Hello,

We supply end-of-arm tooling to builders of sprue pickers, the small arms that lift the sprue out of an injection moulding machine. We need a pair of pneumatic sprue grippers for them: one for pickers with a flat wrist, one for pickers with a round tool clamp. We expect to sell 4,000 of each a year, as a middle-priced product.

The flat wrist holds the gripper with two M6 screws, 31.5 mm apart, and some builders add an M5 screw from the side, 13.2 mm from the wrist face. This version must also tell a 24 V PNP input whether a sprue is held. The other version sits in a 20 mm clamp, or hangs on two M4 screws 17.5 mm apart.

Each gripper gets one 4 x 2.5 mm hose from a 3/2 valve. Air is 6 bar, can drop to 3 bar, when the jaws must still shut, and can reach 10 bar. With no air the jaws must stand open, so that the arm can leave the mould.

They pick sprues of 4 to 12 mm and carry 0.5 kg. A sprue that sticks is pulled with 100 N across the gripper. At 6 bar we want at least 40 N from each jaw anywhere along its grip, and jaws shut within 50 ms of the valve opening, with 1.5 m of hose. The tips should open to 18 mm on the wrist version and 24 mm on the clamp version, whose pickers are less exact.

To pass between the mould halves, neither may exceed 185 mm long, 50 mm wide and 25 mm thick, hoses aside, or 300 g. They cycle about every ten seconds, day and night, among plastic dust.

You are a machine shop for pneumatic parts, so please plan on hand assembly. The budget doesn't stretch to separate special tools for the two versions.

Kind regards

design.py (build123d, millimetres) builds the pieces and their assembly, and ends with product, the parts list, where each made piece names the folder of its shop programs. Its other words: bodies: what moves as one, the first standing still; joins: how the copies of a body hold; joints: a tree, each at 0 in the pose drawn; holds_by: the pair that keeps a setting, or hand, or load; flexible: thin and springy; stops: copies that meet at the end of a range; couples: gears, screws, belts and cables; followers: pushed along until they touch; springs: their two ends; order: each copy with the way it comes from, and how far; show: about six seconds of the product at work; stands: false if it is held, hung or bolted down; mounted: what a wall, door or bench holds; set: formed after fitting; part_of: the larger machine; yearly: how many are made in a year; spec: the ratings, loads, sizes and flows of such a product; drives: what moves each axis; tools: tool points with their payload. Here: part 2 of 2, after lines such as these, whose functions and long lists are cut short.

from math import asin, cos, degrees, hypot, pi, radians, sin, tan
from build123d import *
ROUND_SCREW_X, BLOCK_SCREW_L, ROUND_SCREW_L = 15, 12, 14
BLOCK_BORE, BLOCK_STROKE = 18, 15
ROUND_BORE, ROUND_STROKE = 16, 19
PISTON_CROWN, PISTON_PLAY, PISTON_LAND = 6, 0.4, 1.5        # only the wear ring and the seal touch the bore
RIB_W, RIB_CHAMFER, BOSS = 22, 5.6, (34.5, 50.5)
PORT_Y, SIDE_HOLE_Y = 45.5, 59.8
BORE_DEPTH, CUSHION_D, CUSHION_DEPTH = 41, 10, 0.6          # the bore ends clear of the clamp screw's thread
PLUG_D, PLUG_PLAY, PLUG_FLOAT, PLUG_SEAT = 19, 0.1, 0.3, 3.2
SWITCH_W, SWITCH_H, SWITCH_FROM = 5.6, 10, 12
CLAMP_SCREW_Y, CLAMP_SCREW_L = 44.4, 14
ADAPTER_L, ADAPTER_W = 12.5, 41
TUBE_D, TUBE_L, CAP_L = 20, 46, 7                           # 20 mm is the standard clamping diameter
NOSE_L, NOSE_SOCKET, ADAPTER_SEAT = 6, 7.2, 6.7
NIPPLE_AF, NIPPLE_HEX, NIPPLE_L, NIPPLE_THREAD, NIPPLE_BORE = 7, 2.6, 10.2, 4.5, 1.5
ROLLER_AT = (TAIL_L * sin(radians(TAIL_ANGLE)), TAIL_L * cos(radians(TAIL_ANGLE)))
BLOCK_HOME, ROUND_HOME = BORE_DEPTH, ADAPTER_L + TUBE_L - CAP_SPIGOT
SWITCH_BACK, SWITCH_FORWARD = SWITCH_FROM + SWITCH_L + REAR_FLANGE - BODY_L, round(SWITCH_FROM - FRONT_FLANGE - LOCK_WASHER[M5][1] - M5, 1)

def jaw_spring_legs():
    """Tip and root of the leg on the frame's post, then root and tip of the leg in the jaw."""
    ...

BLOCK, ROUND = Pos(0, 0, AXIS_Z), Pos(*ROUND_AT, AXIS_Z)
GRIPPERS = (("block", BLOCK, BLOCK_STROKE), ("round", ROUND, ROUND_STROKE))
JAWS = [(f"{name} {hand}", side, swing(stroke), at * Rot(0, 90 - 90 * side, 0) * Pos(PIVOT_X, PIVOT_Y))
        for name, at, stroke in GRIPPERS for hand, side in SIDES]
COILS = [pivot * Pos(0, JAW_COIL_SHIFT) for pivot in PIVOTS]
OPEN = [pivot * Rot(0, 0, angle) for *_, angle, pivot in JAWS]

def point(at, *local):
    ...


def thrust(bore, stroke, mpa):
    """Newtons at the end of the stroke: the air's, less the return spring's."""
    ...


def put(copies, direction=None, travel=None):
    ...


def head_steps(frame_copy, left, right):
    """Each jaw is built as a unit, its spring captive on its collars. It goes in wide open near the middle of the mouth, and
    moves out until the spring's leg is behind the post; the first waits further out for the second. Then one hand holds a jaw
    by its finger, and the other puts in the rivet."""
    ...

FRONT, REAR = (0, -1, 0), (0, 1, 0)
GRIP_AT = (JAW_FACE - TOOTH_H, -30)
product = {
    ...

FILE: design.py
    "bodies": {
        "housings": ["Block body-1", "Adapter-1"],      # two separate grippers, each bolted to its own picker; one fixed body
        "switch": ["Switch-1"],
        "block piston": ["Block piston-1", "Block seal-1", "Magnet ring-1", "Block wear ring-1", "Block rod-1", "Wedge-1"],
        "round piston": ["Round piston-1", "Round seal-1", "Round wear ring-1", "Round rod-1", "Wedge-2"],
        **{f"{name} jaw": [f"Jaw-{n}", f"Collar-{2 * n - 1}", f"Collar-{2 * n}", f"Roller pin-{n}"] for n, (name, *_) in enumerate(JAWS, 1)},
        **{f"{name} roller": [f"Roller-{n}"] for n, (name, *_) in enumerate(JAWS, 1)},
    },
    "joins": [
        ["Guide bush-1", "Block frame-1", "press"], ["Guide bush-2", "Round frame-1", "press"],
        ["Magnet ring-1", "Block piston-1", "snap"], ["Block wear ring-1", "Block piston-1", "snap"], ["Round wear ring-1", "Round piston-1", "snap"],
        ["Tube-1", "Adapter-1", "glue"], ["Rear cap-1", "Tube-1", "glue"],
        *[[f"{name} screw-{n}", f"{name} frame-1", "glue"] for name in ("Block", "Round") for n in (1, 2)],
        *[[f"{name} rod-1", other, "glue"] for n, name in enumerate(("Block", "Round"), 1) for other in (f"{name} piston-1", f"Wedge-{n}")],
        *[[f"Collar-{n}", f"Jaw-{(n + 1) // 2}", "press"] for n in range(1, 9)],
        *[[f"Roller pin-{n}", f"Jaw-{n}", "press"] for n in range(1, 5)],
        *[[f"Pivot rivet-{n}", "Block frame-1" if n < 3 else "Round frame-1", "stake"] for n in range(1, 5)],
    ],
    "joints": [
        *[{"name": f"{name} piston", "type": "slide", "on": "housings", "moves": f"{name} piston", "at": point(at, 0, 0, 0), "axis": FRONT, "range": [0, stroke]}
          for name, at, stroke in GRIPPERS],
        *[{"name": f"{name} jaw", "type": "hinge", "on": "housings", "moves": f"{name} jaw", "at": point(at, 0, 0, 0), "axis": [0, 0, -side], "range": [0, round(angle, 1)]}
          for name, side, angle, at in JAWS],
        *[{"name": f"{name} roller", "type": "hinge", "on": f"{name} jaw", "moves": f"{name} roller", "at": point(at, *ROLLER_AT), "axis": [0, 0, 1]}
          for (name, *_), at in zip(JAWS, OPEN)],
        # With its clamp slack, the switch is slid until it tells jaws that are shut empty from jaws that hold a sprue.
        # Its element reaches y = 14.6 to 31; the magnet's middle is at 18 shut empty, at 20 on a 2 mm sprue and at 29.5 on one of 12 mm
        {"name": "switch setting", "type": "slide", "on": "housings", "moves": "switch", "at": point(BLOCK, RIB_W / 2 + SWITCH_W / 2, CLAMP_SCREW_Y), "axis": FRONT,
         "range": [SWITCH_BACK, SWITCH_FORWARD], "holds_by": ["Switch clamp-1", "Switch-1"]},
    ],
    "stops": [
        {"joint": "block piston", "at": 0, "between": ["Block piston-1", "Block body-1"]},
        {"joint": "block piston", "at": BLOCK_STROKE, "between": ["Block piston-1", "Bore plug-1"]},
        {"joint": "round piston", "at": 0, "between": ["Round piston-1", "Rear cap-1"]},
        {"joint": "round piston", "at": ROUND_STROKE, "between": ["Round piston-1", "Adapter-1"]},
        {"joint": "switch setting", "at": SWITCH_BACK, "between": ["Switch-1", "Block body-1"]},
        {"joint": "switch setting", "at": SWITCH_FORWARD, "between": ["Switch-1", "Block screw-2"]},
    ],
    "followers": [{"joint": f"{name} jaw", "between": [f"Roller-{n}", f"Wedge-{(n + 1) // 2}"], "toward": -1} for n, (name, *_) in enumerate(JAWS, 1)],
    "couples": [{"follows": f"{name} roller", "drive": f"{name.split()[0]} piston", "between": [f"Roller-{n}", f"Wedge-{(n + 1) // 2}"], "friction": True}
                for n, (name, *_) in enumerate(JAWS, 1)],
    "springs": [
        *[{"copy": copy, "from": [f"{name} piston", point(at, 0, home - PISTON_CROWN)], "to": ["housings", point(at, 0, seat)]}
          for copy, name, at, home, seat in (("Return spring-1", "block", BLOCK, BLOCK_HOME, PLUG_SEAT), ("Round return spring-1", "round", ROUND, ROUND_HOME, ADAPTER_SEAT))],
        *[{"copy": f"Jaw spring-{n}", "from": ["housings", point(at, jaw_spring_legs()[0])], "to": [f"{name} jaw", point(at, jaw_spring_legs()[3])]}
          for n, ((name, *_), at) in enumerate(zip(JAWS, COILS), 1)],
    ],
    # Rated at 0.6 MPa, peak at 1.0 MPa. Single acting: these figures hold for closing, and the springs alone open
    # Air: one M5 nipple each, from the picker's 3/2 valve. Switch: 24 V, 0 V and signal, 100 mA, from the picker's input at the switch's own socket.
    "drives": [
        {"joint": "block piston", "by": ["Block body-1", "Block piston-1"], "rated": thrust(BLOCK_BORE, BLOCK_STROKE, 0.6), "peak": thrust(BLOCK_BORE, BLOCK_STROKE, 1), "speed": 500},
        {"joint": "round piston", "by": ["Tube-1", "Round piston-1"], "rated": thrust(ROUND_BORE, ROUND_STROKE, 0.6), "peak": thrust(ROUND_BORE, ROUND_STROKE, 1), "speed": 600},
    ],
    "tools": [{"on": f"Jaw-{n}", "at": point(OPEN[n - 1], *GRIP_AT), "payload_kg": 0.5} for n in (2, 4)],     # both jaws share it
    # Bores, seals, wear rings, guide bushes, wedges, rollers and pivots get lithium grease NLGI 2 as they go together.
    # Each head goes on with the wedge turned square, and the block's pushes the plug home. The tube is tightened in a collet to 8 N m
    "order": [
        put("Block body-1"),
        {"group": "block piston", "steps": [put("Block piston-1"), put("Block seal-1", REAR, 8), put("Magnet ring-1", FRONT, 15), put("Block wear ring-1", FRONT, 8),
                                            put("Block rod-1", FRONT, 22), put("Return spring-1", FRONT, 55), put("Bore plug-1", FRONT, 28), put("Wedge-1", FRONT, 15)]},
        put("@block piston", FRONT, 45),
        {"group": "block head", "steps": head_steps("Block frame-1", 1, 2)},
        put("@block head", FRONT, 40),
        *[step for n in (1, 2) for step in ({"group": f"screw {n}", "steps": [put(f"Block screw-{n}"), put(f"Block washer-{n}", FRONT, BLOCK_SCREW_L + 2)]},
                                            {"put": [f"@screw {n}"], "path": [[0, BLOCK_SCREW_L + 2, 0], [0, 0, 20]]})],
        put("Sealing washer-1", (-1, 0, 0), 15), put("Nipple-1", (-1, 0, 0), 18),
        put("Switch-1", (1, 0, 0), 15), put("Switch clamp-1", (1, 0, 0), 15), put("Lock washer-1", (1, 0, 0), 10), put("Clamp screw-1", (1, 0, 0), 20),
        put("Adapter-1", (0, 0, 1), 30), put("Tube-1", REAR, 12), put("Round return spring-1", REAR, 55),
        {"group": "round piston", "steps": [put("Round piston-1"), put("Round seal-1", REAR, 8), put("Round wear ring-1", FRONT, 8), put("Round rod-1", FRONT, 22)]},
        put("@round piston", REAR, 75), put("Wedge-2", FRONT, 15),
        {"group": "cap", "steps": [put("Rear cap-1"), put("Cap O-ring-1", FRONT, 5)]},
        put("@cap", REAR, 12), put("Sealing washer-2", REAR, 5), put("Nipple-2", REAR, 8),
        {"group": "round head", "steps": head_steps("Round frame-1", 3, 4)},
        put("@round head", FRONT, 40), put(["Round screw-1", "Round screw-2"], REAR, 20),
    ],
    "show": [
        {"move": {"block piston": BLOCK_STROKE}, "seconds": 1}, {"move": {"round piston": ROUND_STROKE}, "seconds": 1},
        {"move": {"block piston": 0, "round piston": 0}, "seconds": 1.2},
        {"move": {"block piston": BLOCK_STROKE, "round piston": ROUND_STROKE}, "seconds": 1.4},
        {"move": {"block piston": 0, "round piston": 0}, "seconds": 1.4},
    ],
    "stands": False, "mounted": ["Block body-1", "Adapter-1"], "part_of": "sprue picker",
    "spec": {
        "grams": 430,
        "mates": [["Block body-1", "M6"], ["Block body-1", "M5"], ["Rear cap-1", "M5"]],
        "loads": [{"in": "Block body-1", "bar": 10}, {"in": "Tube-1", "bar": 10},
                  # Pulling a sprue that sticks in the mould: 100 N, shared by two jaws
                  *[{"on": f"Jaw-{n}", "newtons": 50, "way": [0, 0, -1], "at": point(at, *GRIP_AT)} for n, at in enumerate(OPEN, 1)]],
        "flows": [
            {"of": "air", "bar": 6, "in": point(BLOCK, -RIB_W / 2 - NIPPLE_L, PORT_Y), "out": point(BLOCK, 0, BLOCK_HOME + CUSHION_DEPTH / 2)},
            {"of": "air", "bar": 6, "in": point(ROUND, 0, ADAPTER_L + TUBE_L + CAP_L + NIPPLE_L), "out": point(ROUND, 0, ROUND_HOME + CUSHION_DEPTH / 2)},
        ],
        # Degrees, and N mm at each jaw at 0.6 MPa after friction
        "work": [{"drive": "block piston", "by": "fluid", "out": "block right jaw", "travel": 15, "newtons": 2700, "rated": 153},
                 {"drive": "round piston", "by": "fluid", "out": "round right jaw", "travel": 19, "newtons": 2000, "rated": 121}],
    },
}
